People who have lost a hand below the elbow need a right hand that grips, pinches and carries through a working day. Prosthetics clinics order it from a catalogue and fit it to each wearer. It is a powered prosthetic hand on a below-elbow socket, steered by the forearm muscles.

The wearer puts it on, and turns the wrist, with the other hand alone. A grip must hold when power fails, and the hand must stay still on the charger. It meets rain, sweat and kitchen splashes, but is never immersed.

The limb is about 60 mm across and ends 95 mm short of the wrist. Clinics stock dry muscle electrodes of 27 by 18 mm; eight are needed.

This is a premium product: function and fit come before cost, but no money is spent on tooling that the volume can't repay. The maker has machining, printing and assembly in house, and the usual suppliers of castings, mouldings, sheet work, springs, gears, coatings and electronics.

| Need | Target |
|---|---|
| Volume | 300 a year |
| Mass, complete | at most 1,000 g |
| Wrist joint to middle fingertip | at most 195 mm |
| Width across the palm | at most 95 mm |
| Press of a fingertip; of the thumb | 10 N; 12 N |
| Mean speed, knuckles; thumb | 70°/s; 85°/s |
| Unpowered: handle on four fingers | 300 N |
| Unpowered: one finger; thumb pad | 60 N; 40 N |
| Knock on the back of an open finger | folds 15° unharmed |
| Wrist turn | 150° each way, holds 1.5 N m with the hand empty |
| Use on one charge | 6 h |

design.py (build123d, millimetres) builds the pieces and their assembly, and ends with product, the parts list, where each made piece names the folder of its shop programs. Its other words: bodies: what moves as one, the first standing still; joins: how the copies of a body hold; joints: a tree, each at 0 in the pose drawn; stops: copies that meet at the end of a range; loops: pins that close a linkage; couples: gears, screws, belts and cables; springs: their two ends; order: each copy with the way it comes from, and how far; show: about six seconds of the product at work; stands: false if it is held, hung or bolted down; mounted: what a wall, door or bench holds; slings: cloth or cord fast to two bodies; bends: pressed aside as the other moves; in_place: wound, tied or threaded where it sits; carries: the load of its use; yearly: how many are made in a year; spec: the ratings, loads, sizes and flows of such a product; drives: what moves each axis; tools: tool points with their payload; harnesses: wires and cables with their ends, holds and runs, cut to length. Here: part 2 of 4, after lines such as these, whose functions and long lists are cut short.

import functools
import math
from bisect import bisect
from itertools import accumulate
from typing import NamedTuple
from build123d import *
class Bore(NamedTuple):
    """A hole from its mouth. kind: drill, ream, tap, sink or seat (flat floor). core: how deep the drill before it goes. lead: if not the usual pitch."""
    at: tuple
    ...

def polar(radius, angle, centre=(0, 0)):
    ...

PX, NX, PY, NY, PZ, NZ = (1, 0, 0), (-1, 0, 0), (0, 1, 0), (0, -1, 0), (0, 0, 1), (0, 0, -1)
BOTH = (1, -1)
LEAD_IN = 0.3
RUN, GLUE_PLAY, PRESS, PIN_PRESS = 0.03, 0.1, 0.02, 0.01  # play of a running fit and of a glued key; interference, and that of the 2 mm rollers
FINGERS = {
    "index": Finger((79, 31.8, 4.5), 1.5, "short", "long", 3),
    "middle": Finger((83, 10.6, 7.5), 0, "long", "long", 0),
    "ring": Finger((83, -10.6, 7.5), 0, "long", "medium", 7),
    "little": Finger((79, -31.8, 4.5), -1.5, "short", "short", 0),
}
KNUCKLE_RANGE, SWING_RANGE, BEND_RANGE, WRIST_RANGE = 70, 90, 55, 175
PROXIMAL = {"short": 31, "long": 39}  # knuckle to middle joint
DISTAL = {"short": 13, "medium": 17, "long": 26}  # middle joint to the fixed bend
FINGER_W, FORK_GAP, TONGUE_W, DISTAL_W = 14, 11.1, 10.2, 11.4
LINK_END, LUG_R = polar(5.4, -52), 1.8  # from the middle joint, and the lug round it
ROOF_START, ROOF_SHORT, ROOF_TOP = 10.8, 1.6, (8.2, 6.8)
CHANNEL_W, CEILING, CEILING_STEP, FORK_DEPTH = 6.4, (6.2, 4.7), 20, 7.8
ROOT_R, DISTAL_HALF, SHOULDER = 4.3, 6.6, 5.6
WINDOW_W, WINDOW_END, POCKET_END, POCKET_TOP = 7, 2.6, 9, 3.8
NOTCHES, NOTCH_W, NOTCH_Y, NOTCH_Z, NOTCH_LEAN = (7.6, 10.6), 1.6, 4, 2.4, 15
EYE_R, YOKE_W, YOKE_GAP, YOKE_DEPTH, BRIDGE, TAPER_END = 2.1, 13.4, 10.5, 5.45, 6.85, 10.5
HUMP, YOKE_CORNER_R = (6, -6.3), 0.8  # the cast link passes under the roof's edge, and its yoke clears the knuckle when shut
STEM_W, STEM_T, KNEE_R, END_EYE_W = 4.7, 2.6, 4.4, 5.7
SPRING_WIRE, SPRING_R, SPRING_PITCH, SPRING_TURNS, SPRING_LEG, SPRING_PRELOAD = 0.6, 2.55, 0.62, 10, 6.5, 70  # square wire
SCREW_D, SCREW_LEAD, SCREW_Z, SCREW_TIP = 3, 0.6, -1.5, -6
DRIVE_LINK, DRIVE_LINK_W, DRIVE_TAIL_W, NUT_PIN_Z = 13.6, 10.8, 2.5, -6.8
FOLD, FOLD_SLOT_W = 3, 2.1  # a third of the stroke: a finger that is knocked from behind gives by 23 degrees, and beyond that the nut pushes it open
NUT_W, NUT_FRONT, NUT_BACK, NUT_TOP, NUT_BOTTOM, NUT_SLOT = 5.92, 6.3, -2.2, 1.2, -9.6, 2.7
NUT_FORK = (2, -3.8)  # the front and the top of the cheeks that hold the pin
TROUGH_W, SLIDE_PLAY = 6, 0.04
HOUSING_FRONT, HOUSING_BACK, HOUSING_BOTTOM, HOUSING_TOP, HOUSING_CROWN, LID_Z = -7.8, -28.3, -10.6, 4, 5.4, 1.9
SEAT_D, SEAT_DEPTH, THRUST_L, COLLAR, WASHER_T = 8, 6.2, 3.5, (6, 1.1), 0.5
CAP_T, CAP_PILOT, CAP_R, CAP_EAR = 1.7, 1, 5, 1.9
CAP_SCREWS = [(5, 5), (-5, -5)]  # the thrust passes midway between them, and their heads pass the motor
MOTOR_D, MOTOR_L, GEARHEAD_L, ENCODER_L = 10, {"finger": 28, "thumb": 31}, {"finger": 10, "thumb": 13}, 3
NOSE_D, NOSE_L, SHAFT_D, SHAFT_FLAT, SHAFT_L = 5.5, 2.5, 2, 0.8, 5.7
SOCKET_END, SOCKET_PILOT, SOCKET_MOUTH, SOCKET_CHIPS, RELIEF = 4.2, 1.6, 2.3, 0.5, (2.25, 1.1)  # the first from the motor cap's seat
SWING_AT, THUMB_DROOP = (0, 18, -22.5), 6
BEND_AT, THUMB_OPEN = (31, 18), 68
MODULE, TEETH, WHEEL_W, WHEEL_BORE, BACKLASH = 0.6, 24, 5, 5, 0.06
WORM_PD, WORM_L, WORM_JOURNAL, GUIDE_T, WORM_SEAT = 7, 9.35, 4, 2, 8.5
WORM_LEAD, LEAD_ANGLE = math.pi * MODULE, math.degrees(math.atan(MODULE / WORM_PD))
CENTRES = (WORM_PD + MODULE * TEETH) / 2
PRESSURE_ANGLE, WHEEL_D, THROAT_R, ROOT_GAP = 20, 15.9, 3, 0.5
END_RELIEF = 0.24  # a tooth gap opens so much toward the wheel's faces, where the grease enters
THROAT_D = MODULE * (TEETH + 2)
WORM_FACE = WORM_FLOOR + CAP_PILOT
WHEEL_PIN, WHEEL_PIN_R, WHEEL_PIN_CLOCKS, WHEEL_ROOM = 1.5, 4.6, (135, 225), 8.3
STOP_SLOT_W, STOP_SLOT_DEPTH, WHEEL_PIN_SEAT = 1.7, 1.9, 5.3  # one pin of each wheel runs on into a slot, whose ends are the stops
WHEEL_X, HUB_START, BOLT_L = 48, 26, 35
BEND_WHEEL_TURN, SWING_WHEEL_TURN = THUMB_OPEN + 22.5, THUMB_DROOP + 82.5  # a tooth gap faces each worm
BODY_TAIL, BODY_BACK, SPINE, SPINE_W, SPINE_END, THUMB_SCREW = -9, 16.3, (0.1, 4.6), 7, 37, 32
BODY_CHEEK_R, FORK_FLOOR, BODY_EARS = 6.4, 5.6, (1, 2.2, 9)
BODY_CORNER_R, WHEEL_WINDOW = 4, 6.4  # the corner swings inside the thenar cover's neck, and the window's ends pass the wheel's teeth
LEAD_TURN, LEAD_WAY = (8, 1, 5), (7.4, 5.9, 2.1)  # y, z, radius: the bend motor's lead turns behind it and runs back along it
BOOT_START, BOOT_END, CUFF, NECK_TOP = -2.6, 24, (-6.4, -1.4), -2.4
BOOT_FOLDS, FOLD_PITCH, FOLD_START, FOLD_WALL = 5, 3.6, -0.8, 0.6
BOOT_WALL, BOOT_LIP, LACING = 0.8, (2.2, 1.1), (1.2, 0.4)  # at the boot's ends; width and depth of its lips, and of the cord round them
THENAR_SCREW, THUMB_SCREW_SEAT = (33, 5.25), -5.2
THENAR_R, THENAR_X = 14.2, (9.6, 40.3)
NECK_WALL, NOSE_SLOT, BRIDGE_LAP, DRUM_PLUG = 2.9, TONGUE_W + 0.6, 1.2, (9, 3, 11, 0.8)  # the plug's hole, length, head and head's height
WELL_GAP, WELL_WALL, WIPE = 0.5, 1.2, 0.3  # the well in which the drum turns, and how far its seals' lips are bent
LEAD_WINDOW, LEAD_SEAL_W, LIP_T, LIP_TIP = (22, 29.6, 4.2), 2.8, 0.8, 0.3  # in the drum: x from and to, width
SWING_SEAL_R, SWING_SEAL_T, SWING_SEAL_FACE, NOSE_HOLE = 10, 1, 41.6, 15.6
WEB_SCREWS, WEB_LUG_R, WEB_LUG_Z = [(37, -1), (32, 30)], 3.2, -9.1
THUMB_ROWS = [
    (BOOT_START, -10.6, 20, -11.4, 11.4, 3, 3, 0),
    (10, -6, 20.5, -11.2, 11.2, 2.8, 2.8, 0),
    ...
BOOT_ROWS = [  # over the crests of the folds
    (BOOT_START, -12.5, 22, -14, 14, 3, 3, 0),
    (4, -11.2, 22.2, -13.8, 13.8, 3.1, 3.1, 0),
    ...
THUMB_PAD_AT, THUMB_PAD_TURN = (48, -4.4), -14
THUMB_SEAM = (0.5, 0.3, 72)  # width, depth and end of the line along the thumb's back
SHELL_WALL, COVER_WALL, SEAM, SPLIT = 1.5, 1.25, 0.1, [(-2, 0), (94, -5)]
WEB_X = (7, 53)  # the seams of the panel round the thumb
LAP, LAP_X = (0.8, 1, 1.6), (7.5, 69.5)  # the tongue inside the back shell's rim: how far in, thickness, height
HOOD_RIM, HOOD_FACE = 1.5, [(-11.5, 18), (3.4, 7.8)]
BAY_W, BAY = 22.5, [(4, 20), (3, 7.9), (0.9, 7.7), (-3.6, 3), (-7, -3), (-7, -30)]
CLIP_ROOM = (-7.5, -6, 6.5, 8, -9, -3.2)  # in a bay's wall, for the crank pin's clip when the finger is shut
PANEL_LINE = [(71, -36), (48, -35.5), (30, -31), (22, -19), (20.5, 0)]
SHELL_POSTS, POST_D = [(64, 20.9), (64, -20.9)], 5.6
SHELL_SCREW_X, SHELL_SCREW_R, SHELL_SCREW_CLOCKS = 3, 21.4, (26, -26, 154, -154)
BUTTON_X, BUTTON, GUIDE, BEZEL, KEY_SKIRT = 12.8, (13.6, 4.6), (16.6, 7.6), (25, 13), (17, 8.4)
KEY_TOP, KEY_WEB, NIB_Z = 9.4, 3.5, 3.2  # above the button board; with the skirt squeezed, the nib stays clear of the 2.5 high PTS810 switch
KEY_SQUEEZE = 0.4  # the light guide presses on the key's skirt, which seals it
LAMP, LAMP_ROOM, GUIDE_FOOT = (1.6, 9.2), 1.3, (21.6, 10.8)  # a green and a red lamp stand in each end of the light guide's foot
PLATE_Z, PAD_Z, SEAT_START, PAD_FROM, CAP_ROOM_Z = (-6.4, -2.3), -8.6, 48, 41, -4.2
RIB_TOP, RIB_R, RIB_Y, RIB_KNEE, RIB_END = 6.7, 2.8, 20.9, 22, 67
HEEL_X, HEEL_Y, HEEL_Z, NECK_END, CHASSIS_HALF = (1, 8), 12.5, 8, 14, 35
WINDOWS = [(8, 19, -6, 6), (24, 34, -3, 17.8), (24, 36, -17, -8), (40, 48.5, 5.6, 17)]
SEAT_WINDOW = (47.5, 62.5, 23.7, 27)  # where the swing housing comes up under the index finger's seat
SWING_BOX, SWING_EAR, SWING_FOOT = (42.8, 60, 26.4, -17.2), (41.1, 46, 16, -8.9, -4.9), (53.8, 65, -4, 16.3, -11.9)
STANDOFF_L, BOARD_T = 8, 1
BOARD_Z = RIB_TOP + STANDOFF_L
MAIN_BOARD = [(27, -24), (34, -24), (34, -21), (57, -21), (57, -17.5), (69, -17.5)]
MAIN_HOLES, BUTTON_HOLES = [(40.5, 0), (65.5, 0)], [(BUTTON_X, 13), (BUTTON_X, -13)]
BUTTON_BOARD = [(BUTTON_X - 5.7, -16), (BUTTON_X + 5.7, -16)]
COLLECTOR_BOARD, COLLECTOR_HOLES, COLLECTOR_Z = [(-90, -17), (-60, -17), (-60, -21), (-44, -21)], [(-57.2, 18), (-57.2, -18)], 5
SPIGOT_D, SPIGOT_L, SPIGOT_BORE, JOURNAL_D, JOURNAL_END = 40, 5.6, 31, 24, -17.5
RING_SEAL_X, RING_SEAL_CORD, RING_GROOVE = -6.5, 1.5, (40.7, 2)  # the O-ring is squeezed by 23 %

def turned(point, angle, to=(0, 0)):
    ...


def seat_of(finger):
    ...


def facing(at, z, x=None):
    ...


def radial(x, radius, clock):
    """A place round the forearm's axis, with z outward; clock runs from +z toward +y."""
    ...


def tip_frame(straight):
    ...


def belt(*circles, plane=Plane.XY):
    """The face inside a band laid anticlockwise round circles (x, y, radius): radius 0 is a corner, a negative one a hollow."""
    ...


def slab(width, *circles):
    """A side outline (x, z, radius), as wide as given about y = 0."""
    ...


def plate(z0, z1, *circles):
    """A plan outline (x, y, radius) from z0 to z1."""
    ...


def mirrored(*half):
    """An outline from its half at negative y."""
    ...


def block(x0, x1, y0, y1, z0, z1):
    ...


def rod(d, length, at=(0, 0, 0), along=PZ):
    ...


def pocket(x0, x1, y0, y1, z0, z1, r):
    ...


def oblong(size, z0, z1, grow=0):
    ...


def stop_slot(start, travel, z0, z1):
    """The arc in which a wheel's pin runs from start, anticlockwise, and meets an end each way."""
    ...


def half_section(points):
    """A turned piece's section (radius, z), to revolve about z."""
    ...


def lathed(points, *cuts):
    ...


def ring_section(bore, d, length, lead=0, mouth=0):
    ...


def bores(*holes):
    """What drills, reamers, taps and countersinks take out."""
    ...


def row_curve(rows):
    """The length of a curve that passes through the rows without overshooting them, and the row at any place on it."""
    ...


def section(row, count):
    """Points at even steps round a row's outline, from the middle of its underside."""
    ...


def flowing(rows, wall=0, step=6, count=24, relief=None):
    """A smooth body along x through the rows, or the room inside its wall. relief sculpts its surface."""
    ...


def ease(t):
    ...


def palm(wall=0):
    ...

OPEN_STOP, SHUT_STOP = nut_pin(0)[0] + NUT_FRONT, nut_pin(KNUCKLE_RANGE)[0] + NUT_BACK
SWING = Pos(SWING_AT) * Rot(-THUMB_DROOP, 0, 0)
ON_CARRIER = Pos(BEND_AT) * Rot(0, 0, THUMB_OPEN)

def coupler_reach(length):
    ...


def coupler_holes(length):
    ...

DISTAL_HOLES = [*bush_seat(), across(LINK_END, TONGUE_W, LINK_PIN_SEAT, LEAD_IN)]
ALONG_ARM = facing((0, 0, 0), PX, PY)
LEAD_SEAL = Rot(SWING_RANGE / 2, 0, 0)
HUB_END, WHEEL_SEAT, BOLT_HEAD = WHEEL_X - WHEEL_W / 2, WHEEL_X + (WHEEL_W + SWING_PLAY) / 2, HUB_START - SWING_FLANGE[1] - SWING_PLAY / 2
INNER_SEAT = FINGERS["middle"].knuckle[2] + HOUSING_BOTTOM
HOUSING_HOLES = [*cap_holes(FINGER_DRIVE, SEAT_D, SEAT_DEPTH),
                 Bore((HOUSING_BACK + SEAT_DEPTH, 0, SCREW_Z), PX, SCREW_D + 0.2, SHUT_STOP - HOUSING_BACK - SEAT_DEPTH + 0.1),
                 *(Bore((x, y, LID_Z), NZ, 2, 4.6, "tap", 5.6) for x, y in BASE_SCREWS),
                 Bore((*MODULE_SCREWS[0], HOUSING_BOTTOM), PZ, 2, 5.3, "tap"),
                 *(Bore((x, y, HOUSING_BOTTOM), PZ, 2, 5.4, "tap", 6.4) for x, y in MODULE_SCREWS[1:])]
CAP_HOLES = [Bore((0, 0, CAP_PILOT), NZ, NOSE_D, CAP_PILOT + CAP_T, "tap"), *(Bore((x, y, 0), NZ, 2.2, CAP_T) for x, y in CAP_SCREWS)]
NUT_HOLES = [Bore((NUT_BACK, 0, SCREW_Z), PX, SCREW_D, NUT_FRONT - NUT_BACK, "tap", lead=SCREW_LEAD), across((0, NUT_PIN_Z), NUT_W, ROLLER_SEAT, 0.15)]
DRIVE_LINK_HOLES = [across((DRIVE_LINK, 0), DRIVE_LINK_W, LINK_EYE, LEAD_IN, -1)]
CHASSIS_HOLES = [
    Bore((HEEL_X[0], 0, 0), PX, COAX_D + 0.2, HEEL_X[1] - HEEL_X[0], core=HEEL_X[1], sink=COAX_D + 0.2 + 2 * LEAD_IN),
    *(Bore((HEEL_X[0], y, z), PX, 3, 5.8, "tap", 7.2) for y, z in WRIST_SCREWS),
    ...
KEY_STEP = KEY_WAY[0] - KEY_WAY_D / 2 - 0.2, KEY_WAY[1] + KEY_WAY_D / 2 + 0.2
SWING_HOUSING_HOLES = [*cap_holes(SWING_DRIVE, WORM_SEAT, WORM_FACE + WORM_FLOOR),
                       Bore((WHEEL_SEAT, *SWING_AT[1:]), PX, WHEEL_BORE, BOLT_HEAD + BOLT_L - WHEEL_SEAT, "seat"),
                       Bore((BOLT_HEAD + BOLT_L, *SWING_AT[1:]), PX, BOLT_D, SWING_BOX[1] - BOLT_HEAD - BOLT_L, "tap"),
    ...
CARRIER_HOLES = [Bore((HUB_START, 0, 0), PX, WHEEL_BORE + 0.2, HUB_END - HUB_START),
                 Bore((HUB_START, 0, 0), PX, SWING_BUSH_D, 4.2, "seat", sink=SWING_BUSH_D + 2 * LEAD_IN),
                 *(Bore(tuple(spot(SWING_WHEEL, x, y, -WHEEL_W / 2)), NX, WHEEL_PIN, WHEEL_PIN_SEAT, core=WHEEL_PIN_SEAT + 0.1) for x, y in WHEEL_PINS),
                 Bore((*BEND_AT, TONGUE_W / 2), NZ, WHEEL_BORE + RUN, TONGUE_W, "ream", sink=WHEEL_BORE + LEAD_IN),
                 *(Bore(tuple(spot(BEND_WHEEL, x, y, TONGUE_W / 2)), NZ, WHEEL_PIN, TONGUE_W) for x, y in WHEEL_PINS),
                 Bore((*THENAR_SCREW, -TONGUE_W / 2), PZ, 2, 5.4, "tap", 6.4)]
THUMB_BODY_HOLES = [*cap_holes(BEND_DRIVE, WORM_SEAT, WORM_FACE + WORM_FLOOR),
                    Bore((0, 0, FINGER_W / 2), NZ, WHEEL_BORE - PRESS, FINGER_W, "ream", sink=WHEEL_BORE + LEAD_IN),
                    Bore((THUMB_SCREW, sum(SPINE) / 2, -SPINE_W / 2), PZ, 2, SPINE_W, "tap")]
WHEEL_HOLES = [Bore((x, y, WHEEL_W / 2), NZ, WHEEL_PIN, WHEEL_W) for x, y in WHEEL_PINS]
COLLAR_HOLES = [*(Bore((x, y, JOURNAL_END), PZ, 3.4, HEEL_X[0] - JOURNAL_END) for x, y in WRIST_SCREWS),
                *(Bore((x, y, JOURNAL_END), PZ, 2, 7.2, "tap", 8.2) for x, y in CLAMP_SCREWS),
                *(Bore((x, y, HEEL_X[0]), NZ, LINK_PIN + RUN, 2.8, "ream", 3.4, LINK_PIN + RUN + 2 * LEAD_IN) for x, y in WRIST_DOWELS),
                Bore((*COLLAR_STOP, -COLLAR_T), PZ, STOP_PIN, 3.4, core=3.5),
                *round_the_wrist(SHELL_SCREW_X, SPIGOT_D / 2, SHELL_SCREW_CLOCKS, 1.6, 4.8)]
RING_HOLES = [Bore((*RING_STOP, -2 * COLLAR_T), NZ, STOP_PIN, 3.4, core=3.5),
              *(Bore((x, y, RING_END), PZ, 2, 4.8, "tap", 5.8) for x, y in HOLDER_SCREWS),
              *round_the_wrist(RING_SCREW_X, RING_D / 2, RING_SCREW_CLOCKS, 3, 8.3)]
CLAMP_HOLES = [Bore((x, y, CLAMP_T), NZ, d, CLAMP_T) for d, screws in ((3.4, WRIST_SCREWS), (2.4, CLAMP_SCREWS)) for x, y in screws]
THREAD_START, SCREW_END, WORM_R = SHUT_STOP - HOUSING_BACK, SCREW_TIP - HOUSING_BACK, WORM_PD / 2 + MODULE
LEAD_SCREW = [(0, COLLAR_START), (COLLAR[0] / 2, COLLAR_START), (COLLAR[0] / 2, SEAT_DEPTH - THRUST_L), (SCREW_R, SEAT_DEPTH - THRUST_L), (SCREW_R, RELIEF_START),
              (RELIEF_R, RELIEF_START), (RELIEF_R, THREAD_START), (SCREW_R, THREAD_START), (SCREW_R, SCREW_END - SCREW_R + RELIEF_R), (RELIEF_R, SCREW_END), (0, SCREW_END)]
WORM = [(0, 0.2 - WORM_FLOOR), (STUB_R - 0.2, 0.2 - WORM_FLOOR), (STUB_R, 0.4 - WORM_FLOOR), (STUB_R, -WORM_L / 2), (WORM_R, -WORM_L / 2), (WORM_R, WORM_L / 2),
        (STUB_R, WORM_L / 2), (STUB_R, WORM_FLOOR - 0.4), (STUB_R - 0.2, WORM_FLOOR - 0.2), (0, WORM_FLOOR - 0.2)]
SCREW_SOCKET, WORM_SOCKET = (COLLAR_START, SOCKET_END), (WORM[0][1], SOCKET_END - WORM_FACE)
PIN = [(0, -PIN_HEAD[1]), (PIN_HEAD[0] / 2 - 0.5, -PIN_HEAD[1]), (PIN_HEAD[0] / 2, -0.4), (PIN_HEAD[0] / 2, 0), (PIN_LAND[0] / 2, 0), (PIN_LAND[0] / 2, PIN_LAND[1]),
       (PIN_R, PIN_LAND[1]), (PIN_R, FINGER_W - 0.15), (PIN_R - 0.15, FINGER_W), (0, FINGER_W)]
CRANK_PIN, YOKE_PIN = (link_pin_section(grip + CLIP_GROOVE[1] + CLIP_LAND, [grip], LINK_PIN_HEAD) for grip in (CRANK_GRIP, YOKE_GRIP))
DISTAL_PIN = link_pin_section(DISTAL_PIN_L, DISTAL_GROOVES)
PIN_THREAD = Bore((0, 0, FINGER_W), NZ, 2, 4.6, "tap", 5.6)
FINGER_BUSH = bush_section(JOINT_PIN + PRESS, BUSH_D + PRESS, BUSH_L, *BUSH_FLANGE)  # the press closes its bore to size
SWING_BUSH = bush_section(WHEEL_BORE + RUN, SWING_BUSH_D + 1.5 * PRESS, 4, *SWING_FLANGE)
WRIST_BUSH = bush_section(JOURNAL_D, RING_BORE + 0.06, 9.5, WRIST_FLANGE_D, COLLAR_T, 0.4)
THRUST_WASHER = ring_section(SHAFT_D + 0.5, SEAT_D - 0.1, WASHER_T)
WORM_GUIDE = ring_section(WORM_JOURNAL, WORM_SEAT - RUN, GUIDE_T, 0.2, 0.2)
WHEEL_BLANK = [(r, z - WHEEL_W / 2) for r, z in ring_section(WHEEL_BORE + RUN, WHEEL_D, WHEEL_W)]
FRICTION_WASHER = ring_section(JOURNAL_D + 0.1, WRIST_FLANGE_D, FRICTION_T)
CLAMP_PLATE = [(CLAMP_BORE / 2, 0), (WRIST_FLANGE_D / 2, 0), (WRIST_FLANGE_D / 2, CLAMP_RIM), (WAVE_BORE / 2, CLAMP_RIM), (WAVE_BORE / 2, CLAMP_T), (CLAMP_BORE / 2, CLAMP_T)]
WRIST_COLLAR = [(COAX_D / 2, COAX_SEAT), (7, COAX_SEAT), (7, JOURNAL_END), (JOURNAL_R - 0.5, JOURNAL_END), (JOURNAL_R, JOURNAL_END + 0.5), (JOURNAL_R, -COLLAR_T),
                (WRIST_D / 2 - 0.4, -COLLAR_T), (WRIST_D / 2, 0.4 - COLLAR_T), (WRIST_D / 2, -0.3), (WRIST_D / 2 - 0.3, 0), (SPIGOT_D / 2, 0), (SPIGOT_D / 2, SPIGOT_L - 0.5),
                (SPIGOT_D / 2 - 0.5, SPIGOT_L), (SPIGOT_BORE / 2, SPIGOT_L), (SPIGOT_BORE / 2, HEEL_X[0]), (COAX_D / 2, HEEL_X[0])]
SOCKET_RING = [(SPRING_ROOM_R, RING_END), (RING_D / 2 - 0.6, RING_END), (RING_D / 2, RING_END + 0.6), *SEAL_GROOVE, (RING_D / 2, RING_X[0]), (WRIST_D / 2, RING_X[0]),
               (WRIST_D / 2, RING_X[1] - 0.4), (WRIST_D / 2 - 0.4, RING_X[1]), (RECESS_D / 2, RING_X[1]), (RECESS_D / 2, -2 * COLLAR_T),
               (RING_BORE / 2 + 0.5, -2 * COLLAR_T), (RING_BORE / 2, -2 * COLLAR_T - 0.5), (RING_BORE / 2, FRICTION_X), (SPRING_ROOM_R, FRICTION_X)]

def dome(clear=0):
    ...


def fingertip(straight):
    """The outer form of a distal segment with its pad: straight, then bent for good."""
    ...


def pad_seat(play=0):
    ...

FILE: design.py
def link_lug():
    """Closes the link pin's seats all round, where the distal segment's lower edges are rounded"""
    return rod(2 * LUG_R, TONGUE_W, (LINK_END[0], -TONGUE_W / 2, LINK_END[1]), PY)


def distal(straight, forked=True):
    form, seat, window = fingertip(straight), tip_frame(straight) * pad_seat(), WINDOW_W / 2
    with BuildPart() as segment:
        add(form)
        add(slab(20, (0, 0, ROOT_R), (*LINK_END, 3), (70, -31, 0), (70, 12, 0), (0.3 - ROOF_SHORT, 12, 0), (0.3 - ROOF_SHORT, ROOT_R, 0)), mode=Mode.INTERSECT)
        add([block(-8, SHOULDER, side * TONGUE_W / 2, side * 8, -10, 10) for side in BOTH], mode=Mode.SUBTRACT)
        add(link_lug())
        if forked:
            add([block(-8, WINDOW_END, -window, window, -12, 12), pocket(-8, POCKET_END, -window, window, -12, POCKET_TOP, 1.6)], mode=Mode.SUBTRACT)
        notches = [slab(4, (x, NOTCH_Z, NOTCH_W / 2), (*polar(7, 90 - NOTCH_LEAN, (x, NOTCH_Z)), NOTCH_W / 2)) for x in NOTCHES]
        add([Pos(0, side * (NOTCH_Y + 2), 0) * notch for notch in notches for side in BOTH], mode=Mode.SUBTRACT)
        add([seat, *bores(*DISTAL_HOLES)], mode=Mode.SUBTRACT)
    return segment.part


def make_distal_short():
    return distal(DISTAL["short"])


def make_distal_medium():
    return distal(DISTAL["medium"])


def make_distal_long():
    return distal(DISTAL["long"])


def make_finger_pad():
    form, seat = tip_frame(DISTAL["long"]).inverse() * fingertip(DISTAL["long"]), pad_seat(GLUE_PLAY)
    with BuildPart() as pad:
        add(form)
        add(seat, mode=Mode.INTERSECT)
    return pad.part


def knees(length):
    """Centres of the coupling link's two bends."""
    x, z = coupler_reach(length)
    return HUMP, (x - 4.8, z + 5)


def coupling_link(length, drilled=True):
    """Y-shaped, about its root pin: the yoke straddles the knuckle, the stem dips under the middle pin."""
    (x, z), (hump, dip), gap, outer, stem = coupler_reach(length), knees(length), YOKE_GAP / 2, YOKE_W / 2, STEM_W / 2
    with BuildPart() as link:
        add(slab(YOKE_W + 2, (0, 0, EYE_R), (*hump, -KNEE_R), (*dip, KNEE_R + STEM_T), (x, z, EYE_R), (*dip, -KNEE_R), (*hump, KNEE_R + STEM_T)))
        add(plate(-20, 10, *mirrored((-4, -outer, 0), (BRIDGE - 2.6, -outer + 2.2, 2.2), (TAPER_END, -stem - 3, -3), (x + 4, -stem, 0))), mode=Mode.INTERSECT)
        add(plate(-20, 10, *mirrored((-5, -gap, 0), (YOKE_DEPTH - YOKE_CORNER_R, YOKE_CORNER_R - gap, YOKE_CORNER_R))), mode=Mode.SUBTRACT)
        add(rod(2 * EYE_R - 0.2, END_EYE_W, (x, -END_EYE_W / 2, z), PY))
        if drilled:
            add(bores(*coupler_holes(length)), mode=Mode.SUBTRACT)
    return link.part


def make_coupling_link_short():
    return coupling_link(PROXIMAL["short"])


def make_coupling_link_long():
    return coupling_link(PROXIMAL["long"])


def make_joint_pin():
    return lathed(PIN, *bores(PIN_THREAD))


def make_crank_pin():
    return lathed(CRANK_PIN)


def make_yoke_pin():
    return lathed(YOKE_PIN)


def make_distal_pin():
    return lathed(DISTAL_PIN)


def make_finger_bush():
    return lathed(FINGER_BUSH)


def spring_legs():
    """How far each leg of the return spring rises, in degrees, to bear on its segment's ceiling."""
    reach = math.hypot(SPRING_LEG, SPRING_R)
    return [math.degrees(math.asin((top - SPRING_WIRE / 2) / reach) - math.atan2(SPRING_R, SPRING_LEG)) for top in (CEILING[1], POCKET_TOP)]


def spring_path():
    rear, front = spring_legs()
    height = SPRING_PITCH * (SPRING_TURNS - (rear + front) / 360)
    coil = facing((0, -height / 2, 0), PY, (math.sin(math.radians(rear)), 0, math.cos(math.radians(rear)))) * Edge.make_helix(SPRING_PITCH, height, SPRING_R)
    first, last = (Vector((coil % end).X, 0, (coil % end).Z).normalized() * SPRING_LEG for end in (0, 1))
    return [Edge.make_line(coil @ 0 - first, coil @ 0), coil, Edge.make_line(coil @ 1, coil @ 1 + last)]


def make_return_spring():
    """Straightens the finger and keeps its links taut: 12.4 N mm a radian, 15 N mm when open and 33 when shut.
    With the coil's curvature that is 460 to 1000 MPa, half the wire's strength."""
    rear, coil, front = spring_path()
    with BuildPart() as spring:
        with BuildSketch(Plane(coil @ 0, x_dir=PY, z_dir=rear % 0), mode=Mode.PRIVATE) as first:
            Rectangle(SPRING_WIRE, SPRING_WIRE)
        with BuildSketch(Plane(coil @ 1, x_dir=PY, z_dir=front % 0), mode=Mode.PRIVATE) as last:
            Rectangle(SPRING_WIRE, SPRING_WIRE)
        sweep(first.sketch, path=coil, is_frenet=True)
        extrude(first.sketch, -SPRING_LEG)
        extrude(last.sketch, SPRING_LEG)
    return spring.part


# ---------------------------------------------------------------- Finger drives
def make_drive_housing():
    """The trough's corners are milled out sideways, so that the nut, or a folded finger's link, lands flat on its end."""
    half, trough, floor = FINGER_W / 2, TROUGH_W / 2, NUT_BOTTOM - SLIDE_PLAY
    with BuildPart() as housing:
        add(block(HOUSING_BACK, HOUSING_FRONT, -half, half, HOUSING_BOTTOM, HOUSING_CROWN))
        chamfer(housing.edges().filter_by(Axis.X).group_by(Axis.Z)[0], 0.4)
        add(block(SHUT_STOP, 0, -half, half, LID_Z, HOUSING_CROWN), mode=Mode.SUBTRACT)
        add(block(SHUT_STOP, 0, -trough, trough, floor, LID_Z), mode=Mode.SUBTRACT)
        add(plate(floor, LID_Z, *mirrored((SHUT_STOP + 1.6, -trough, 1.6))), mode=Mode.SUBTRACT)
        add(bores(*HOUSING_HOLES), mode=Mode.SUBTRACT)
    return housing.part


def motor_cap(seat):
    first, second = CAP_SCREWS
    with BuildPart() as cap:
        add(plate(-CAP_T, 0, (0, 0, CAP_R), (*first, CAP_EAR), (0, 0, CAP_R), (*second, CAP_EAR)))
        add(rod(seat - 0.04, CAP_PILOT))
        add(bores(*CAP_HOLES), mode=Mode.SUBTRACT)
    return cap.part


def make_motor_cap():
    return motor_cap(SEAT_D)


def make_worm_cap():
    return motor_cap(WORM_SEAT)


def shaft_socket(z, end):
    """The broached double D that takes a motor's shaft, and the chip room under it."""
    d, flat, depth = SHAFT_D + RUN, SHAFT_FLAT + RUN / 2, end - z
    shape = rod(d, depth, (0, 0, z)) & block(-flat, flat, -d, d, z, end)
    return shape, *bores(Bore((0, 0, z), PZ, SOCKET_PILOT, depth, core=depth + SOCKET_CHIPS, sink=SOCKET_MOUTH))


def make_lead_screw():
    return lathed(LEAD_SCREW, *shaft_socket(*SCREW_SOCKET))


def make_drive_nut():
    """Under load its nose bears on the lid and its heels on the trough's floor. The link slides through between the cheeks."""
    front, top = NUT_FORK
    with BuildPart() as nut:
        add(block(NUT_BACK, NUT_FRONT, -NUT_W / 2, NUT_W / 2, top, NUT_TOP))
        add([block(NUT_BACK, front, side * NUT_SLOT / 2, side * NUT_W / 2, NUT_BOTTOM, top) for side in BOTH])
        add(bores(*NUT_HOLES), mode=Mode.SUBTRACT)
    return nut.part


def drive_link(machined):
    """The return spring keeps the slot's rear end on the nut's pin; by its front end the motor opens a finger that sticks."""
    tail, barrel, neck = DRIVE_TAIL_W / 2, DRIVE_LINK_W / 2, DRIVE_LINK - EYE_R
    with BuildPart() as link:
        add(slab(DRIVE_LINK_W, (0, 0, EYE_R), (DRIVE_LINK, 0, EYE_R)))
        add([block(-3, neck + 0.2, side * tail, side * barrel, -3, 3) for side in BOTH], mode=Mode.SUBTRACT)
        if machined:
            add([slab(DRIVE_LINK_W, (0, 0, FOLD_SLOT_W / 2), (FOLD, 0, FOLD_SLOT_W / 2)), *bores(*DRIVE_LINK_HOLES)], mode=Mode.SUBTRACT)
    return link.part


def make_drive_link():
    return drive_link(machined=True)


def gearmotor(kind):
    """Threaded nose, gearhead, coreless motor and encoder. It is round and its leads leave on the axis, so it may tighten at any angle."""
    length, head, r, bore = MOTOR_L[kind], GEARHEAD_L[kind], MOTOR_D / 2, SHAFT_D / 2 + 0.02
    with BuildPart() as motor:
        revolve(half_section([(0, -length), (r, -length), (r, ENCODER_L - length), (r - 0.15, ENCODER_L - length), (r - 0.15, -head), (r, -head), (r, 0),
                              (NOSE_D / 2, 0), (NOSE_D / 2, NOSE_L), (bore, NOSE_L), (bore, -3), (0, -3)]), Axis.Z)
    return motor.part


def make_motor_shaft():
    flat = block(SHAFT_FLAT, SHAFT_D, -SHAFT_D, SHAFT_D, NOSE_L + 0.2, SHAFT_L)
    return lathed([(0, -2.95), (SHAFT_D / 2, -2.95), (SHAFT_D / 2, SHAFT_L - LEAD_IN), (SHAFT_D / 2 - LEAD_IN, SHAFT_L), (0, SHAFT_L)], flat, Rot(0, 0, 180) * flat)


def make_thrust_race():
    return lathed([(r, z + THRUST_L - 1) for r, z in ring_section(SCREW_D + 0.2, SEAT_D, 1)])


def make_thrust_cage():
    with BuildPart() as cage:
        revolve(half_section(ring_section(SCREW_D, SEAT_D - 0.2, 1, mouth=0.2)), Axis.Z)
        with Locations((0, 0, THRUST_L - 1.8)), PolarLocations(2.75, 6):
            Sphere(0.8)
    return cage.part


# ---------------------------------------------------------------- Thumb
def make_worm():
    root, flank = WORM_PD / 2 - 1.25 * MODULE, math.tan(math.radians(PRESSURE_ANGLE))
    half = [(r, WORM_LEAD / 4 + (r - WORM_PD / 2) * flank) for r in (root, WORM_R + 0.1)]
    groove = half_section([*((r, -z) for r, z in half), *reversed(half)])
    turn = Solid.sweep(groove, Wire([Edge.make_helix(WORM_LEAD, WORM_LEAD, WORM_PD / 2)]), is_frenet=True)
    with BuildPart() as worm:
        revolve(half_section(WORM), Axis.Z)
        for k in range(-4, 3):
            add(Pos(0, 0, (k + 0.25) * WORM_LEAD) * Rot(0, 0, 90) * turn, mode=Mode.SUBTRACT)
        add(list(shaft_socket(*WORM_SOCKET)), mode=Mode.SUBTRACT)
    return worm.part


def wrap(z):
    """How far a flank of the wheel stands in round the worm, z off the wheel's middle plane."""
    return (math.hypot(WORM_PD / 2, z) - WORM_PD / 2) * math.tan(math.radians(PRESSURE_ANGLE))


def tooth_gap(z):
    """What the worm's thread sweeps out of the wheel as they roll, z off the wheel's middle plane. The root runs straight across"""
    worm_r, pitch_r, flank = WORM_PD / 2, MODULE * TEETH / 2, math.tan(math.radians(PRESSURE_ANGLE))
    tip, rim, twist = math.sqrt(WORM_R ** 2 - z * z), CENTRES - WHEEL_D / 2 + 0.1, z * MODULE / WORM_PD

    def cut_by(reach, side):
        r = math.hypot(reach, z)
        along = side * ((WORM_LEAD / 2 + BACKLASH + END_RELIEF * (2 * z / WHEEL_W) ** 4) / 2 - (r - worm_r) * flank) + MODULE / 2 * math.atan2(z, reach)
        contact = (reach - worm_r) / (side * flank * reach / r + MODULE / 2 * z / r ** 2)
        return *turned((CENTRES - reach, contact), math.degrees((along - contact) / pitch_r)), z
    left, right = ([(*polar(pitch_r - 1.25 * MODULE, math.degrees((twist + side * (ROOT_GAP - wrap(z)) / 2) / pitch_r)), z),
                    *(cut_by(tip + (rim - tip) * k / 6, side) for k in range(7))] for side in BOTH)
    return Wire([*(Edge.make_spline(points[1:]) for points in (left, right)),
                 *map(Edge.make_line, (left[1], left[0], right[0], right[-1]), (left[0], right[0], right[1], left[-1]))])


def make_worm_wheel():
    """Bronze, with a throat: its teeth wrap the worm, and bear along a line."""
    gap = Solid.make_loft([tooth_gap(k * (WHEEL_W + 0.2) / 6) for k in range(-3, 4)])
    with BuildPart() as wheel:
        revolve(half_section(WHEEL_BLANK), Axis.Z)
        Torus(THROAT_D / 2 + THROAT_R, THROAT_R, mode=Mode.SUBTRACT)
        with PolarLocations(0, TEETH, 180 / TEETH):
            add(gap, mode=Mode.SUBTRACT)
        add(bores(*WHEEL_HOLES), mode=Mode.SUBTRACT)
    return wheel.part


def make_worm_guide():
    return lathed(WORM_GUIDE)


def make_thrust_washer():
    return lathed(THRUST_WASHER)


def make_swing_bush():
    return lathed(SWING_BUSH)


def swing_stops():
    start = SWING_WHEEL_TURN + WHEEL_PIN_CLOCKS[1] - SWING_RANGE
    return SWING * ALONG_ARM * stop_slot(start, SWING_RANGE, WHEEL_SEAT, WHEEL_SEAT + STOP_SLOT_DEPTH)


def make_swing_housing():
    """40 N on the thumb's pad turn it with 2.9 N m: 180 N on each dowel, and half of what its two M3 screws hold by friction alone."""
    (x0, x1, y1, bottom), (_, y, z), y0 = SWING_BOX, SWING_AT, SWING_AT[1] - WORM_FACE
    ear_start, ear_end, ear_y, *ear_z = SWING_EAR
    with BuildPart() as housing:
        extrude(belt((y0, PLATE_Z[0], 0), (y0, z + 2, 0), (y, z, BODY_CHEEK_R), (y1, bottom, 0), (y1, PLATE_Z[0], 0), plane=Plane.YZ.offset(x0)), x1 - x0, PX)
        add(block(ear_start, ear_end, y0, ear_y, *ear_z))
        add(rod(2 * WHEEL_ROOM, WHEEL_SEAT - x0, (x0, y, z), PX), mode=Mode.SUBTRACT)
        add(block(x0, WHEEL_SEAT, y0, y1, z - 10, bottom), mode=Mode.SUBTRACT)
        add(ALONG_ARM * pocket(0, KEY_STEP[1], z - 10, SWING_FOOT[4], KEY_STEP[0], x1, 1.6), mode=Mode.SUBTRACT)
        add(block(*SWING_FOOT, PLATE_Z[0]))
        add([swing_stops(), *bores(*SWING_HOUSING_HOLES)], mode=Mode.SUBTRACT)
    return housing.part


def make_thumb_carrier():
    half, (x, y) = TONGUE_W / 2, BEND_AT
    head = x - HUB_START
    with BuildPart() as carrier:
        add(plate(-half, half, (HUB_START, -half, 0), (HUB_END, -half, 0), (HUB_END, half, 0), (x + head + 3, half + 3, -3), (x, y, head)))
        add(block(HUB_START, HUB_END, y - WHEEL_ROOM, y + 8, -WHEEL_W / 2 - 0.04, WHEEL_W / 2 + 0.04), mode=Mode.SUBTRACT)
        add(bores(*CARRIER_HOLES), mode=Mode.SUBTRACT)
    return carrier.part


def bend_stops():
    return stop_slot(BEND_WHEEL_TURN + WHEEL_PIN_CLOCKS[0] - THUMB_OPEN, BEND_RANGE, -FINGER_W / 2, FINGER_W / 2)


def make_thumb_body():
    """Worm housing, fork and the spine that carries the thumb's cover."""
    half, gap, window, (ear_start, ear, ear_z) = FINGER_W / 2, TONGUE_W / 2 + 0.05, WHEEL_W / 2 + 0.6, BODY_EARS
    with BuildPart() as body:
        add(plate(-half, half, (0, 0, BODY_CHEEK_R), (9.5, SPINE[0] - 3, -3), (SPINE_END, SPINE[0], 0), (SPINE_END, SPINE[1], 0), (13, SPINE[1], 0), (WORM_FACE + 1.9, SPINE[1] + 1.1, -1.9),
                  (WORM_FACE, BODY_BACK, 0), (BODY_TAIL + BODY_CORNER_R, BODY_BACK - BODY_CORNER_R, BODY_CORNER_R), (BODY_TAIL, FORK_FLOOR, 0)))
        add(block(ear_start, WORM_FACE, CENTRES - ear, CENTRES + ear, -ear_z, ear_z))
        add([block(12, SPINE_END, -2, 5, *sorted((side * SPINE_W / 2, side * half))) for side in BOTH], mode=Mode.SUBTRACT)
        add(Rot(-90, 0, 0) * pocket(-14, WHEEL_ROOM, -gap, gap, -8, FORK_FLOOR, 1.6), mode=Mode.SUBTRACT)
        add(Rot(-90, 0, 0) * pocket(-WHEEL_WINDOW, WHEEL_WINDOW, -window, window, 0, WHEEL_ROOM, 1.6), mode=Mode.SUBTRACT)
        add([bend_stops(), *bores(*THUMB_BODY_HOLES)], mode=Mode.SUBTRACT)
    return body.part


@functools.cache
def thumb_form(wall=0):
    return flowing(THUMB_ROWS[:5] if wall else THUMB_ROWS, wall, 2)


def fold_line(side):
    """(x, depth under the crests) along the outside (1) or the inside (-1) of the boot: a meander whose flanks stand upright."""
    fine = 60
    slopes = [90 * math.sin(2 * math.pi * k / fine) for k in range(fine * BOOT_FOLDS - fine // 2 + 1)]
    steps = [polar(1, (a + b) / 2) for a, b in zip(slopes, slopes[1:])]
    size = FOLD_PITCH / sum(dx for dx, _ in steps[:fine])
    along, out = ([0, *accumulate(size * step[i] for step in steps)] for i in (0, 1))
    skin = [polar(side * FOLD_WALL / 2, slope + 90, at) for slope, *at in zip(slopes, along, out)][::5]
    folds = [(FOLD_START + x, out[-1] + FOLD_WALL / 2 - r) for x, r in skin]
    (first, root), (last, crest), thicker = folds[0], folds[-1], (BOOT_WALL - FOLD_WALL) * (side < 0)
    return [*((BOOT_START + (first - BOOT_START) * k / 3, root) for k in range(3)), *folds,
            *((last + (BOOT_END - last) * k / 12, crest + thicker * ease(k / 5)) for k in range(1, 13))]


def boot_loft(line):
    """A body through the boot's outlines at these (x, depth)."""
    length, row = row_curve(BOOT_ROWS)
    rows, rings, count = [row(length * k / 1000) for k in range(1001)], [], 24
    for x, depth in line:
        _, y0, y1, z0, z1, *fullness = min(rows, key=lambda r: abs(r[0] - x))
        points = section((x, y0 + depth, y1 - depth, z0 + depth, z1 - depth, *fullness), count)
        halves = points[:count // 2 + 1], points[count // 2:] + points[:1]
        rings.append(Wire([Edge.make_spline(half, ends, parameters=list(range(len(half)))) for half, ends in zip(halves, ((PY, NY), (NY, PY)))]))
    return Solid.make_loft(rings)


@functools.cache
def boot_inside(start=BOOT_START):
    """The room in the boot, which ends in a lip that lies in a groove of the thumb's cover"""
    width, depth = BOOT_LIP
    lip = boot_loft([(x, BOOT_WALL + depth) for x in (BOOT_END - width - 1, BOOT_END)])
    return (boot_loft(fold_line(-1)) & block(start, BOOT_END - width, -30, 30, -20, 20)) + lip


def thumb_pad_seat(play=0):
    studs = [rod(5 - play, 4, (x, 0, 0), PY) for x in (8, 16)]
    return Pos(THUMB_PAD_AT) * Rot(0, 0, THUMB_PAD_TURN) * block(2, 40, -30, 0, -15, 15).fuse(*studs)


def make_thumb_cover():
    screw, room, (seam, seam_depth, seam_end) = (THUMB_SCREW, sum(SPINE) / 2), WORM_FACE + CAP_T + MOTOR_L["thumb"] + 0.6, THUMB_SEAM
    spigot = boot_inside(BOOT_END - 5)
    line = plate(-seam / 2, seam / 2, (BOOT_END, 8, 0), (seam_end, -9, 0), (seam_end, 30, 0), (BOOT_END, 30, 0)) - flowing(THUMB_ROWS, seam_depth, 2)
    with BuildPart() as cover:
        add(thumb_form() & block(BOOT_END, 90, -30, 30, -20, 20))
        add(line, mode=Mode.SUBTRACT)
        add(spigot)
        add([rod(MOTOR_D + 0.6, room, (0, CENTRES, 0), PX), ALONG_ARM * plate(0, room, (CENTRES, 0, LEAD_WAY[2] + 0.3), LEAD_WAY), ALONG_ARM * plate(room - 1, room + 7, LEAD_TURN, LEAD_WAY),
             block(0, SPINE_END + 0.3, SPINE[0] - 0.15, SPINE[1] + 0.15, -SPINE_W / 2 - 0.15, SPINE_W / 2 + 0.15), block(0, SPINE_END, 2, CENTRES, -2.5, 2.5),
             rod(2.3, 12, (*screw, 0), NZ), rod(4.4, 8, (*screw, THUMB_SCREW_SEAT), NZ), thumb_pad_seat()], mode=Mode.SUBTRACT)
    return cover.part


def make_thumb_pad():
    with BuildPart() as pad:
        add(thumb_form())
        add(thumb_pad_seat(GLUE_PLAY), mode=Mode.INTERSECT)
    return pad.part


def thenar(grow, *outline):
    x0, x1 = THENAR_X[0] - grow, THENAR_X[1] + grow
    solid = Solid.extrude(belt((0, 0, THENAR_R + grow), *outline, plane=Plane.YZ.offset(x0)), (x1 - x0, 0, 0))

    def rim(end):
        return [e for e in solid.faces().sort_by(Axis.X)[end].edges() if e.distance_to(((x0, x1)[end], 0, 0)) < THENAR_R + 2]
    solid = solid.fillet(11 + grow, rim(0))
    return solid.fillet(4 + grow, rim(-1))


def well(wall=0):
    """The room that the thenar cover sweeps, or the outside of that room's wall."""
    grow = WELL_GAP + wall
    return SWING * thenar(grow, (-THENAR_R - grow, -60, 0), (60, -60, 0), (60, THENAR_R + grow, 0))


def thumb_root(wall, x0, x1):
    """The thenar cover's form, or what lies inside that wall, from x0 to x1 along the open thumb."""
    r = THENAR_R - wall
    return (ON_CARRIER.inverse() * thenar(-wall, (40, -r, 0), (40, r, 0))) & block(x0, x1, -40, 40, -20, 20)


def thenar_neck():
    """The grooved neck on which the boot's cuff is laced"""
    width, depth = BOOT_LIP
    return thumb_root(BOOT_WALL + depth, CUFF[0], CUFF[0] + width) + thumb_root(BOOT_WALL, CUFF[0] + width, NECK_TOP)

def drum():
    hole, length, *_ = DRUM_PLUG
    bosses = rod(6.4, 12, (*THENAR_SCREW, -TONGUE_W / 2), NZ), rod(hole + 4, length, (THENAR_X[0], 0, 0), PX)
    with BuildPart() as shell:
        add([ON_CARRIER * thumb_root(0, -50, CUFF[0]), ON_CARRIER * thenar_neck()])
        add([(ON_CARRIER * thumb_root(wall, -50, end)).cut(*bosses) for wall, end in ((COVER_WALL, CUFF[0] - COVER_WALL), (NECK_WALL, 0))], mode=Mode.SUBTRACT)
    return shell.part


def bridge_seat(play=0):
    """The tapered gap through which the carrier's nose enters the thenar cover."""
    half, front = NOSE_SLOT / 2 - play, THENAR_X[1]
    taper = mirrored((front - 4, -half, 0), (front - NECK_WALL, -half, 0), (front + 0.1, -half - BRIDGE_LAP, 0))
    return Pos(0, NOSE_SLOT / 2 + play + 10, 0) * slab(20, *taper)


def make_thenar_cover():
    """The root of the thumb's sleeve, as a drum that swings with the carrier"""
    shell, nose, (start, end, wide), (hole, length, head, head_t) = drum(), NOSE_SLOT / 2, LEAD_WINDOW, DRUM_PLUG
    with BuildPart() as cover:
        add(shell)
        add([block(THENAR_X[1] - 4, 45, -nose, nose, -nose, nose), bridge_seat(), Rot(-90, 0, 0) * pocket(start, end, -wide / 2, wide / 2, -20, -8, 1),
             rod(hole, THENAR_X[0] + length + 1, along=PX), rod(head + 0.2, THENAR_X[0] + head_t, along=PX),
             rod(2.3, 20, (*THENAR_SCREW, 0), NZ), rod(4.3, 12, (*THENAR_SCREW, -TONGUE_W / 2 - 1.5), NZ)], mode=Mode.SUBTRACT)
    return cover.part


def make_neck_bridge():
    """Closes the thenar cover behind the carrier's nose, so that the cuff has a neck all round. The lacing draws it into its taper"""
    shell = drum()
    with BuildPart() as bridge:
        add(shell)
        add(bridge_seat(GLUE_PLAY / 2), mode=Mode.INTERSECT)
    return bridge.part


def make_drum_plug():
    """Closes the way to the shoulder screw. Drawn free"""
    hole, length, head, head_t = DRUM_PLUG
    r = hole / 2 + 0.15
    return lathed([(0, 0), (head / 2 - 0.5, 0), (head / 2, 0.4), (head / 2, head_t), (r, head_t), (r, length + 0.5), (r - 0.6, length + 1.2), (0, length + 1.2)])


def make_swing_seal():
    """A V-ring that turns with the carrier's square nose; its greased lip runs on the well's front wall. Drawn free"""
    tip, body, hub, half = SWING_SEAL_FACE - THENAR_X[1] + WIPE, SWING_SEAL_T, NOSE_HOLE / 2, TONGUE_W / 2
    return lathed([(0, 0), (hub + 0.3, 0), (SWING_SEAL_R, tip - LIP_T), (SWING_SEAL_R, tip), (SWING_SEAL_R - LIP_TIP, tip), (hub + 0.4, body), (0, body)],
                  block(-half, half, -half, half, 0, body))


def lead_port(grow):
    """The opening that the drum's window never leaves as it swings."""
    start, end, wide = LEAD_WINDOW
    grow += 0.2
    return block(start - grow, end + grow, -30, wide / 2 + grow, -wide / 2 - grow, 30)


def round_the_drum(gap):
    r = THENAR_R + gap
    return ALONG_ARM * plate(0, 60, (0, 0, r), (-r, -60, 0), (60, -60, 0), (60, r, 0))


def make_lead_seal():
    """A frame in the well's wall, through which the bend motor's lead enters the palm. Its greased lip wipes the drum all round the window. Drawn free"""
    own, top = LEAD_SEAL.inverse(), WELL_GAP + WELL_WALL
    with BuildPart() as seal:
        add(own * (round_the_drum(top) & lead_port(LEAD_SEAL_W)))
        add(own * (round_the_drum(WELL_GAP) - lead_port(LIP_T)), mode=Mode.SUBTRACT)
        add(own * (round_the_drum(0.1) - lead_port(LIP_TIP)), mode=Mode.SUBTRACT)
        add(own * ((round_the_drum(top - LIP_T) & lead_port(LEAD_SEAL_W - WELL_WALL)) - lead_port(LIP_T)), mode=Mode.SUBTRACT)
        add([own * lead_port(0), own * rod(2 * (THENAR_R - WIPE), 60, along=PX)], mode=Mode.SUBTRACT)
    return seal.part


def make_cuff_lacing():
    wide, deep = LACING
    start = CUFF[0] + (BOOT_LIP[0] - wide) / 2
    with BuildPart() as lacing:
        add(thumb_root(0, start, start + wide))
        add(thumb_root(deep, *CUFF), mode=Mode.SUBTRACT)
    return lacing.part


def sleeve_lacing(proud):
    wide, deep = LACING
    start = BOOT_END - (BOOT_LIP[0] + wide) / 2
    with BuildPart() as lacing:
        add(boot_loft([(start, -proud), (start + wide, -proud)]))
        add(boot_loft([(start - 0.3, deep), (start + wide + 0.3, deep)]), mode=Mode.SUBTRACT)
    return lacing.part


def make_sleeve_lacing():
    return sleeve_lacing(0)


@functools.cache
def boot_form():
    cuff = thumb_root(0, *CUFF)
    cuff = cuff.fillet(1.2, cuff.faces().sort_by(Axis.X)[-1].edges())
    return (cuff - make_cuff_lacing()) + (boot_loft(fold_line(1)) - sleeve_lacing(1))


def make_thumb_boot():
    """A bellows over the bend joint. Its folds, 2.9 deep, store 18 mm, and its back grows by 17 at full bend, so the wall unrolls and isn't stretched.
    Its lips are laced into the grooves of the thenar cover's neck and the thumb's cover."""
    form, rooms = boot_form(), [thenar_neck(), boot_inside()]
    with BuildPart() as boot:
        add(form)
        for room in rooms:
            add(room, mode=Mode.SUBTRACT)
    return boot.part


# ---------------------------------------------------------------- Palm
def make_chassis():
    """A plate with three ribs; the outer two run from the heel to the knuckles, between the finger drives."""
    inner, outer = FINGERS["middle"], FINGERS["index"]
    front, short = (f.knuckle[0] + HOUSING_FRONT - 1.1 for f in (inner, outer))
    beside_swing, past_swing = SEAT_WINDOW[3] - 0.2, SWING_BOX[1] + 0.5
    heel = (HEEL_X[0], -HEEL_Y, 0), (5.4, -HEEL_Y - 3.2, -3.2)
    rib = plate(PLATE_Z[1], RIB_TOP, *heel, (RIB_KNEE, -RIB_Y, RIB_R), (RIB_END, -RIB_Y, RIB_R), (RIB_KNEE + 2, RIB_R + 3.2 - RIB_Y, -3.2), (HEEL_X[1] - 0.5, 3 - HEEL_Y, RIB_R))
    with BuildPart() as chassis:
        add(plate(PAD_Z, PLATE_Z[1], *mirrored(*heel, (27, 6 - CHASSIS_HALF + 2, 6), (SEAT_START, 6 - CHASSIS_HALF, 6),
                                                (short - 1, 1 - CHASSIS_HALF, 1), (short + 1.6, -20, -1.6), (front, -18.4, 0))))
        add(block(*HEEL_X, -HEEL_Y, HEEL_Y, -HEEL_Z, HEEL_Z))
        add([rib, rib.mirror(Plane.XZ), plate(PLATE_Z[1], RIB_TOP, *((x, y, RIB_R) for x, y in MAIN_HOLES))])
        add(block(0, NECK_END, -40, 40, PAD_Z, -HEEL_Z), mode=Mode.SUBTRACT)
        add(plate(PAD_Z, PLATE_Z[0], (NECK_END, -40, 0), (PAD_FROM, -40, 0), (PAD_FROM, -23, 0), (WHEEL_X + 3.9, -RIB_Y, 2.1), (WHEEL_X + 6, -16.8, 0), (80, -16.8, 0), (80, 16.8, 0), (past_swing, 16.8, 0),
                  (past_swing - 1.6, beside_swing - 1.6, 1.6), (PAD_FROM, beside_swing, 0), (PAD_FROM, 40, 0), (NECK_END, 40, 0)), mode=Mode.SUBTRACT)
        for finger in FINGERS.values():
            sides = [side * (12 if side * finger.fan > 0 else FINGER_W / 2 + 0.05) for side in (-1, 1)]
            steps = (1.7, HOUSING_BOTTOM), (5.4, max(CAP_ROOM_Z - finger.knuckle[2], HOUSING_BOTTOM))
            add([seat_of(finger) * pocket(HOUSING_BACK - behind_it, 5, *sides, floor, 5, 1.6) for behind_it, floor in steps], mode=Mode.SUBTRACT)
        add([pocket(*SEAT_WINDOW, PAD_Z, 0, 1.6), *(pocket(*window, PAD_Z, 0, 2.1) for window in WINDOWS)], mode=Mode.SUBTRACT)
        add(bores(*CHASSIS_HOLES), mode=Mode.SUBTRACT)
    return chassis.part


def bays(wall=0):
    """The room in which the fingers swing."""
    return [seat_of(f) * slab(BAY_W + 2 * wall, (30, -30, 0), (30, 20, 0), *((x - wall, z, 0) for x, z in BAY)) for f in FINGERS.values()]


def web_lugs(grow=0):
    """Where the well is screwed under the chassis"""
    (x, y), outer = WEB_SCREWS
    low, r = WEB_LUG_Z - grow, WEB_LUG_R + grow
    return [plate(low, PLATE_Z[0], (x, y, r), (x, SWING_AT[1] - 5, r)), rod(2 * r, PLATE_Z[0] - low, (*outer, low))]


@functools.cache
def palm_shell():
    """Back shell, thumb web and palm cover as one, before they are parted. The thumb turns in a walled well."""
    seats, gland = [seat_of(f) for f in FINGERS.values()], SWING * facing((SWING_SEAL_FACE, 0, 0), NX)
    with BuildPart() as room:
        add(palm(SHELL_WALL))
        add([block(-1, SPIGOT_L, -40, 40, -40, 40), *bays(SHELL_WALL), *(seat * block(-5, 5, -9, 9, 8, 20) for seat in seats)], mode=Mode.SUBTRACT)
        add([post for x, y in SHELL_POSTS for post in (rod(POST_D, 30, (x, y, RIB_TOP)), rod(7, 30, (x, y, PAD_Z), NZ))], mode=Mode.SUBTRACT)
        add(well(WELL_WALL) + gland * rod(2 * SWING_SEAL_R + 3.6, 4, (0, 0, -1)), mode=Mode.SUBTRACT)
        add(web_lugs(), mode=Mode.SUBTRACT)
        add(bores(Bore((-0.1, 0, 0), PX, SPIGOT_D + 0.1, SPIGOT_L + 1, sink=SPIGOT_D + 1.1)))
    with BuildPart() as shell:
        add(palm())
        add([seat * (dome(HOOD_RIM + 0.3) & block(-6, 6, -9, 9, 3.5, 20)) for seat in seats])
        add(bays(), mode=Mode.SUBTRACT)
        add(room.part, mode=Mode.SUBTRACT)
        add([seat * slab(20, *((x, z, 0) for x, z in HOOD_FACE), (20, HOOD_FACE[1][1], 0)) for seat in seats], mode=Mode.SUBTRACT)
        add([seat * dome(0.3) for seat in seats], mode=Mode.SUBTRACT)
        add([seat * (block(-10, 5, -7.3, 7.3, HOUSING_BOTTOM - 0.3, HOUSING_TOP + 0.3) + block(*CLIP_ROOM)) for seat in seats], mode=Mode.SUBTRACT)
        add(well() + gland * rod(2 * SWING_SEAL_R + 1.2, 3) + gland * rod(NOSE_HOLE, 2, along=NZ), mode=Mode.SUBTRACT)
        for clock in SHELL_SCREW_CLOCKS:
            add(radial(SHELL_SCREW_X, SHELL_SCREW_R, clock) * rod(1.9, 3, along=NZ).fuse(rod(3.3, 8)), mode=Mode.SUBTRACT)
        for x, y in SHELL_POSTS:
            add([rod(1.7, 8, (x, y, RIB_TOP)), rod(2.4, 2, (x, y, PAD_Z), NZ), rod(4.6, 30, (x, y, PAD_Z - SHELL_WALL), NZ)], mode=Mode.SUBTRACT)
    return shell.part


def above_split(gap):
    (x0, z0), (x1, z1) = SPLIT
    under_the_fingers = block(70, 94, -19 - gap, 19 + gap, -9, INNER_SEAT + gap)
    return slab(100, (x0, z0 + gap, 0), (x1, z1 + gap, 0), (x1, 40, 0), (x0, 40, 0)) - under_the_fingers


def round_the_thumb(gap):
    """The thumb web's share of the palm: the side panel, and the well above the swing axis and round the lead's seal."""
    _, y, z = SWING_AT
    start, end, _ = LEAD_WINDOW
    border, screw_way = LEAD_SEAL_W + 2 + gap, DRUM_PLUG[2] / 2 + 0.2 - gap
    return (block(WEB_X[0] - gap, WEB_X[1] + gap, 1, 50, z - gap, 5).fuse(block(start - border, end + border, 1, 8, z - 5.6 - gap, z + 1), *web_lugs(0.5))
            - block(0, THENAR_X[0] + 2, y - screw_way, y + screw_way, z - 1, z) - rod(2 * screw_way, THENAR_X[0] + 2, (0, y, z), PX))


def tongues(play=0):
    """A lap along each side of the palm, which takes the sealant"""
    (inset, thick, high), ((x0, z0), (x1, z1)), (start, end) = LAP, SPLIT, LAP_X
    rim = Plane(origin=(x0, 0, z0), x_dir=(x1 - x0, 0, z1 - z0), z_dir=(z0 - z1, 0, x1 - x0))
    places = [rim.from_local_coords((start - x0 - play + (end - start + 2 * play) * k / 20, 0, 0)) for k in range(21)]
    skin, found = [sorted((hit for hit, _ in palm().find_intersection_points(Axis(place, PY))), key=lambda p: -p.Y) for place in places], []
    for side, points in zip(BOTH, zip(*skin)):
        line = Edge.make_spline(list(points))
        flanks = [Edge.make_spline([p - Vector(0, side * depth / line.tangent_at(p).X, 0) for p in points]) for depth in (inset - play, inset + thick + play)]
        foot = Face(Wire([*flanks, *(Edge.make_line(flanks[0] @ t, flanks[1] @ t) for t in (0, 1))]))
        found.append(Solid.extrude(Pos(0, 0, -high) * foot, (0, 0, 2 * high + play)))
    return found


def panel_line():
    """The fine line round the panel on the back of the hand."""
    middle = Edge.make_spline([(x, y, 6) for x, y in PANEL_LINE + [(x, -y) for x, y in PANEL_LINE[-2::-1]]])
    sides = [Edge.make_spline([middle @ (k / 40) + (middle % (k / 40)).cross(Vector(PZ)) * 0.3 * side for k in range(41)]) for side in BOTH]
    return Solid.extrude(Face(Wire([*sides, *(Edge.make_line(sides[0] @ end, sides[1] @ end) for end in (0, 1))])), (0, 0, 30))


def make_back_shell():
    whole, button = palm_shell(), Pos(BUTTON_X, 0, 0)
    with BuildPart() as lines:
        add([panel_line(), button * (oblong(BEZEL, 15, 30) - oblong(BEZEL, 15, 30, -0.5))])
        add(palm(0.35), mode=Mode.SUBTRACT)
    with BuildPart() as shell:
        add(whole)
        add(above_split(SEAM / 2), mode=Mode.INTERSECT)
        add([button * oblong(GUIDE, 15, 30, 0.1), lines.part, *tongues(SEAM)], mode=Mode.SUBTRACT)
    return shell.part


@functools.cache
def lower_shell():
    whole = palm_shell()
    with BuildPart() as shell:
        add(whole)
        add(above_split(-SEAM / 2), mode=Mode.SUBTRACT)
        add(tongues())
    return shell.part


def make_palm_cover():
    lower = lower_shell()
    with BuildPart() as cover:
        add(lower)
        add(round_the_thumb(SEAM / 2), mode=Mode.SUBTRACT)
    return cover.part


def make_thumb_web():
    lower = lower_shell()
    with BuildPart() as web:
        add(lower)
        add(round_the_thumb(-SEAM / 2), mode=Mode.INTERSECT)
        add(SWING * (lead_port(LEAD_SEAL_W) & round_the_drum(3)), mode=Mode.SUBTRACT)
        add(bores(*(Bore((x, y, WEB_LUG_Z), PZ, 2.2, 3, sink=4.5) for x, y in WEB_SCREWS)), mode=Mode.SUBTRACT)
        add([rod(4.5, 1, (x, y, WEB_LUG_Z), NZ) for x, y in WEB_SCREWS], mode=Mode.SUBTRACT)
    return web.part


def make_light_guide():
    below, (x, y) = Pos(-BUTTON_X, 0, -BOARD_Z - BOARD_T), LAMP
    with BuildPart() as guide:
        add(oblong(GUIDE, 0, 15) & Pos(0, 0, 0.2) * below * palm())
        add(oblong(GUIDE_FOOT, 0, 15) & below * palm(SHELL_WALL))
        add([oblong(KEY_SKIRT, 0, KEY_WEB + 0.8 - KEY_SQUEEZE, 0.1), oblong(BUTTON, 0, 15, 0.2)], mode=Mode.SUBTRACT)
        add([block(-x - 1.5, x + 1.5, side * (y - 3), side * (y + 3), 0, LAMP_ROOM) for side in BOTH], mode=Mode.SUBTRACT)
    return guide.part


def make_button():
    """A silicone key: its skirt stands on the board, and its web lets the nib press the switch."""
    with BuildPart() as button:
        add(oblong(BUTTON, KEY_WEB, 15) & Pos(0, 0, KEY_TOP) * Rot(0, -6, 0) * rod(100, 20, (-10, 0, -50), PX))
        add(oblong(KEY_SKIRT, 0, KEY_WEB + 0.8))
        add(oblong(KEY_SKIRT, 0, KEY_WEB, -0.9), mode=Mode.SUBTRACT)
        add(rod(2.5, KEY_WEB - NIB_Z, (0, 0, NIB_Z)))
    return button.part


def board(half, holes):
    with BuildPart() as laminate:
        with BuildSketch() as outline:
            Polygon(*half, *((x, -y) for x, y in reversed(half)), align=None)
            fillet(outline.vertices(), 1)
            with Locations(holes):
                Circle(1.1, mode=Mode.SUBTRACT)
        extrude(amount=BOARD_T)
    return laminate.part


def make_main_board():
    return board(MAIN_BOARD, MAIN_HOLES)


def make_button_board():
    return board(BUTTON_BOARD, BUTTON_HOLES)


def make_collector_board():
    return board(COLLECTOR_BOARD, COLLECTOR_HOLES)


# ---------------------------------------------------------------- Wrist
def make_wrist_collar():
    return lathed(WRIST_COLLAR, *bores(*COLLAR_HOLES))


def make_socket_ring():
    return lathed(SOCKET_RING, *bores(*RING_HOLES))


def make_ring_seal():
    with BuildPart() as seal:
        Torus((RING_GROOVE[0] + RING_SEAL_CORD) / 2, RING_SEAL_CORD / 2)
    return seal.part


def make_wrist_bush():
    return lathed(WRIST_BUSH)


def make_friction_washer():
    return lathed(FRICTION_WASHER)


def make_clamp_plate():
    """A cup round the wave spring. A pull over 390 N sets its rim on the friction washer, and passes by the spring."""
    return lathed(CLAMP_PLATE, *bores(*CLAMP_HOLES))
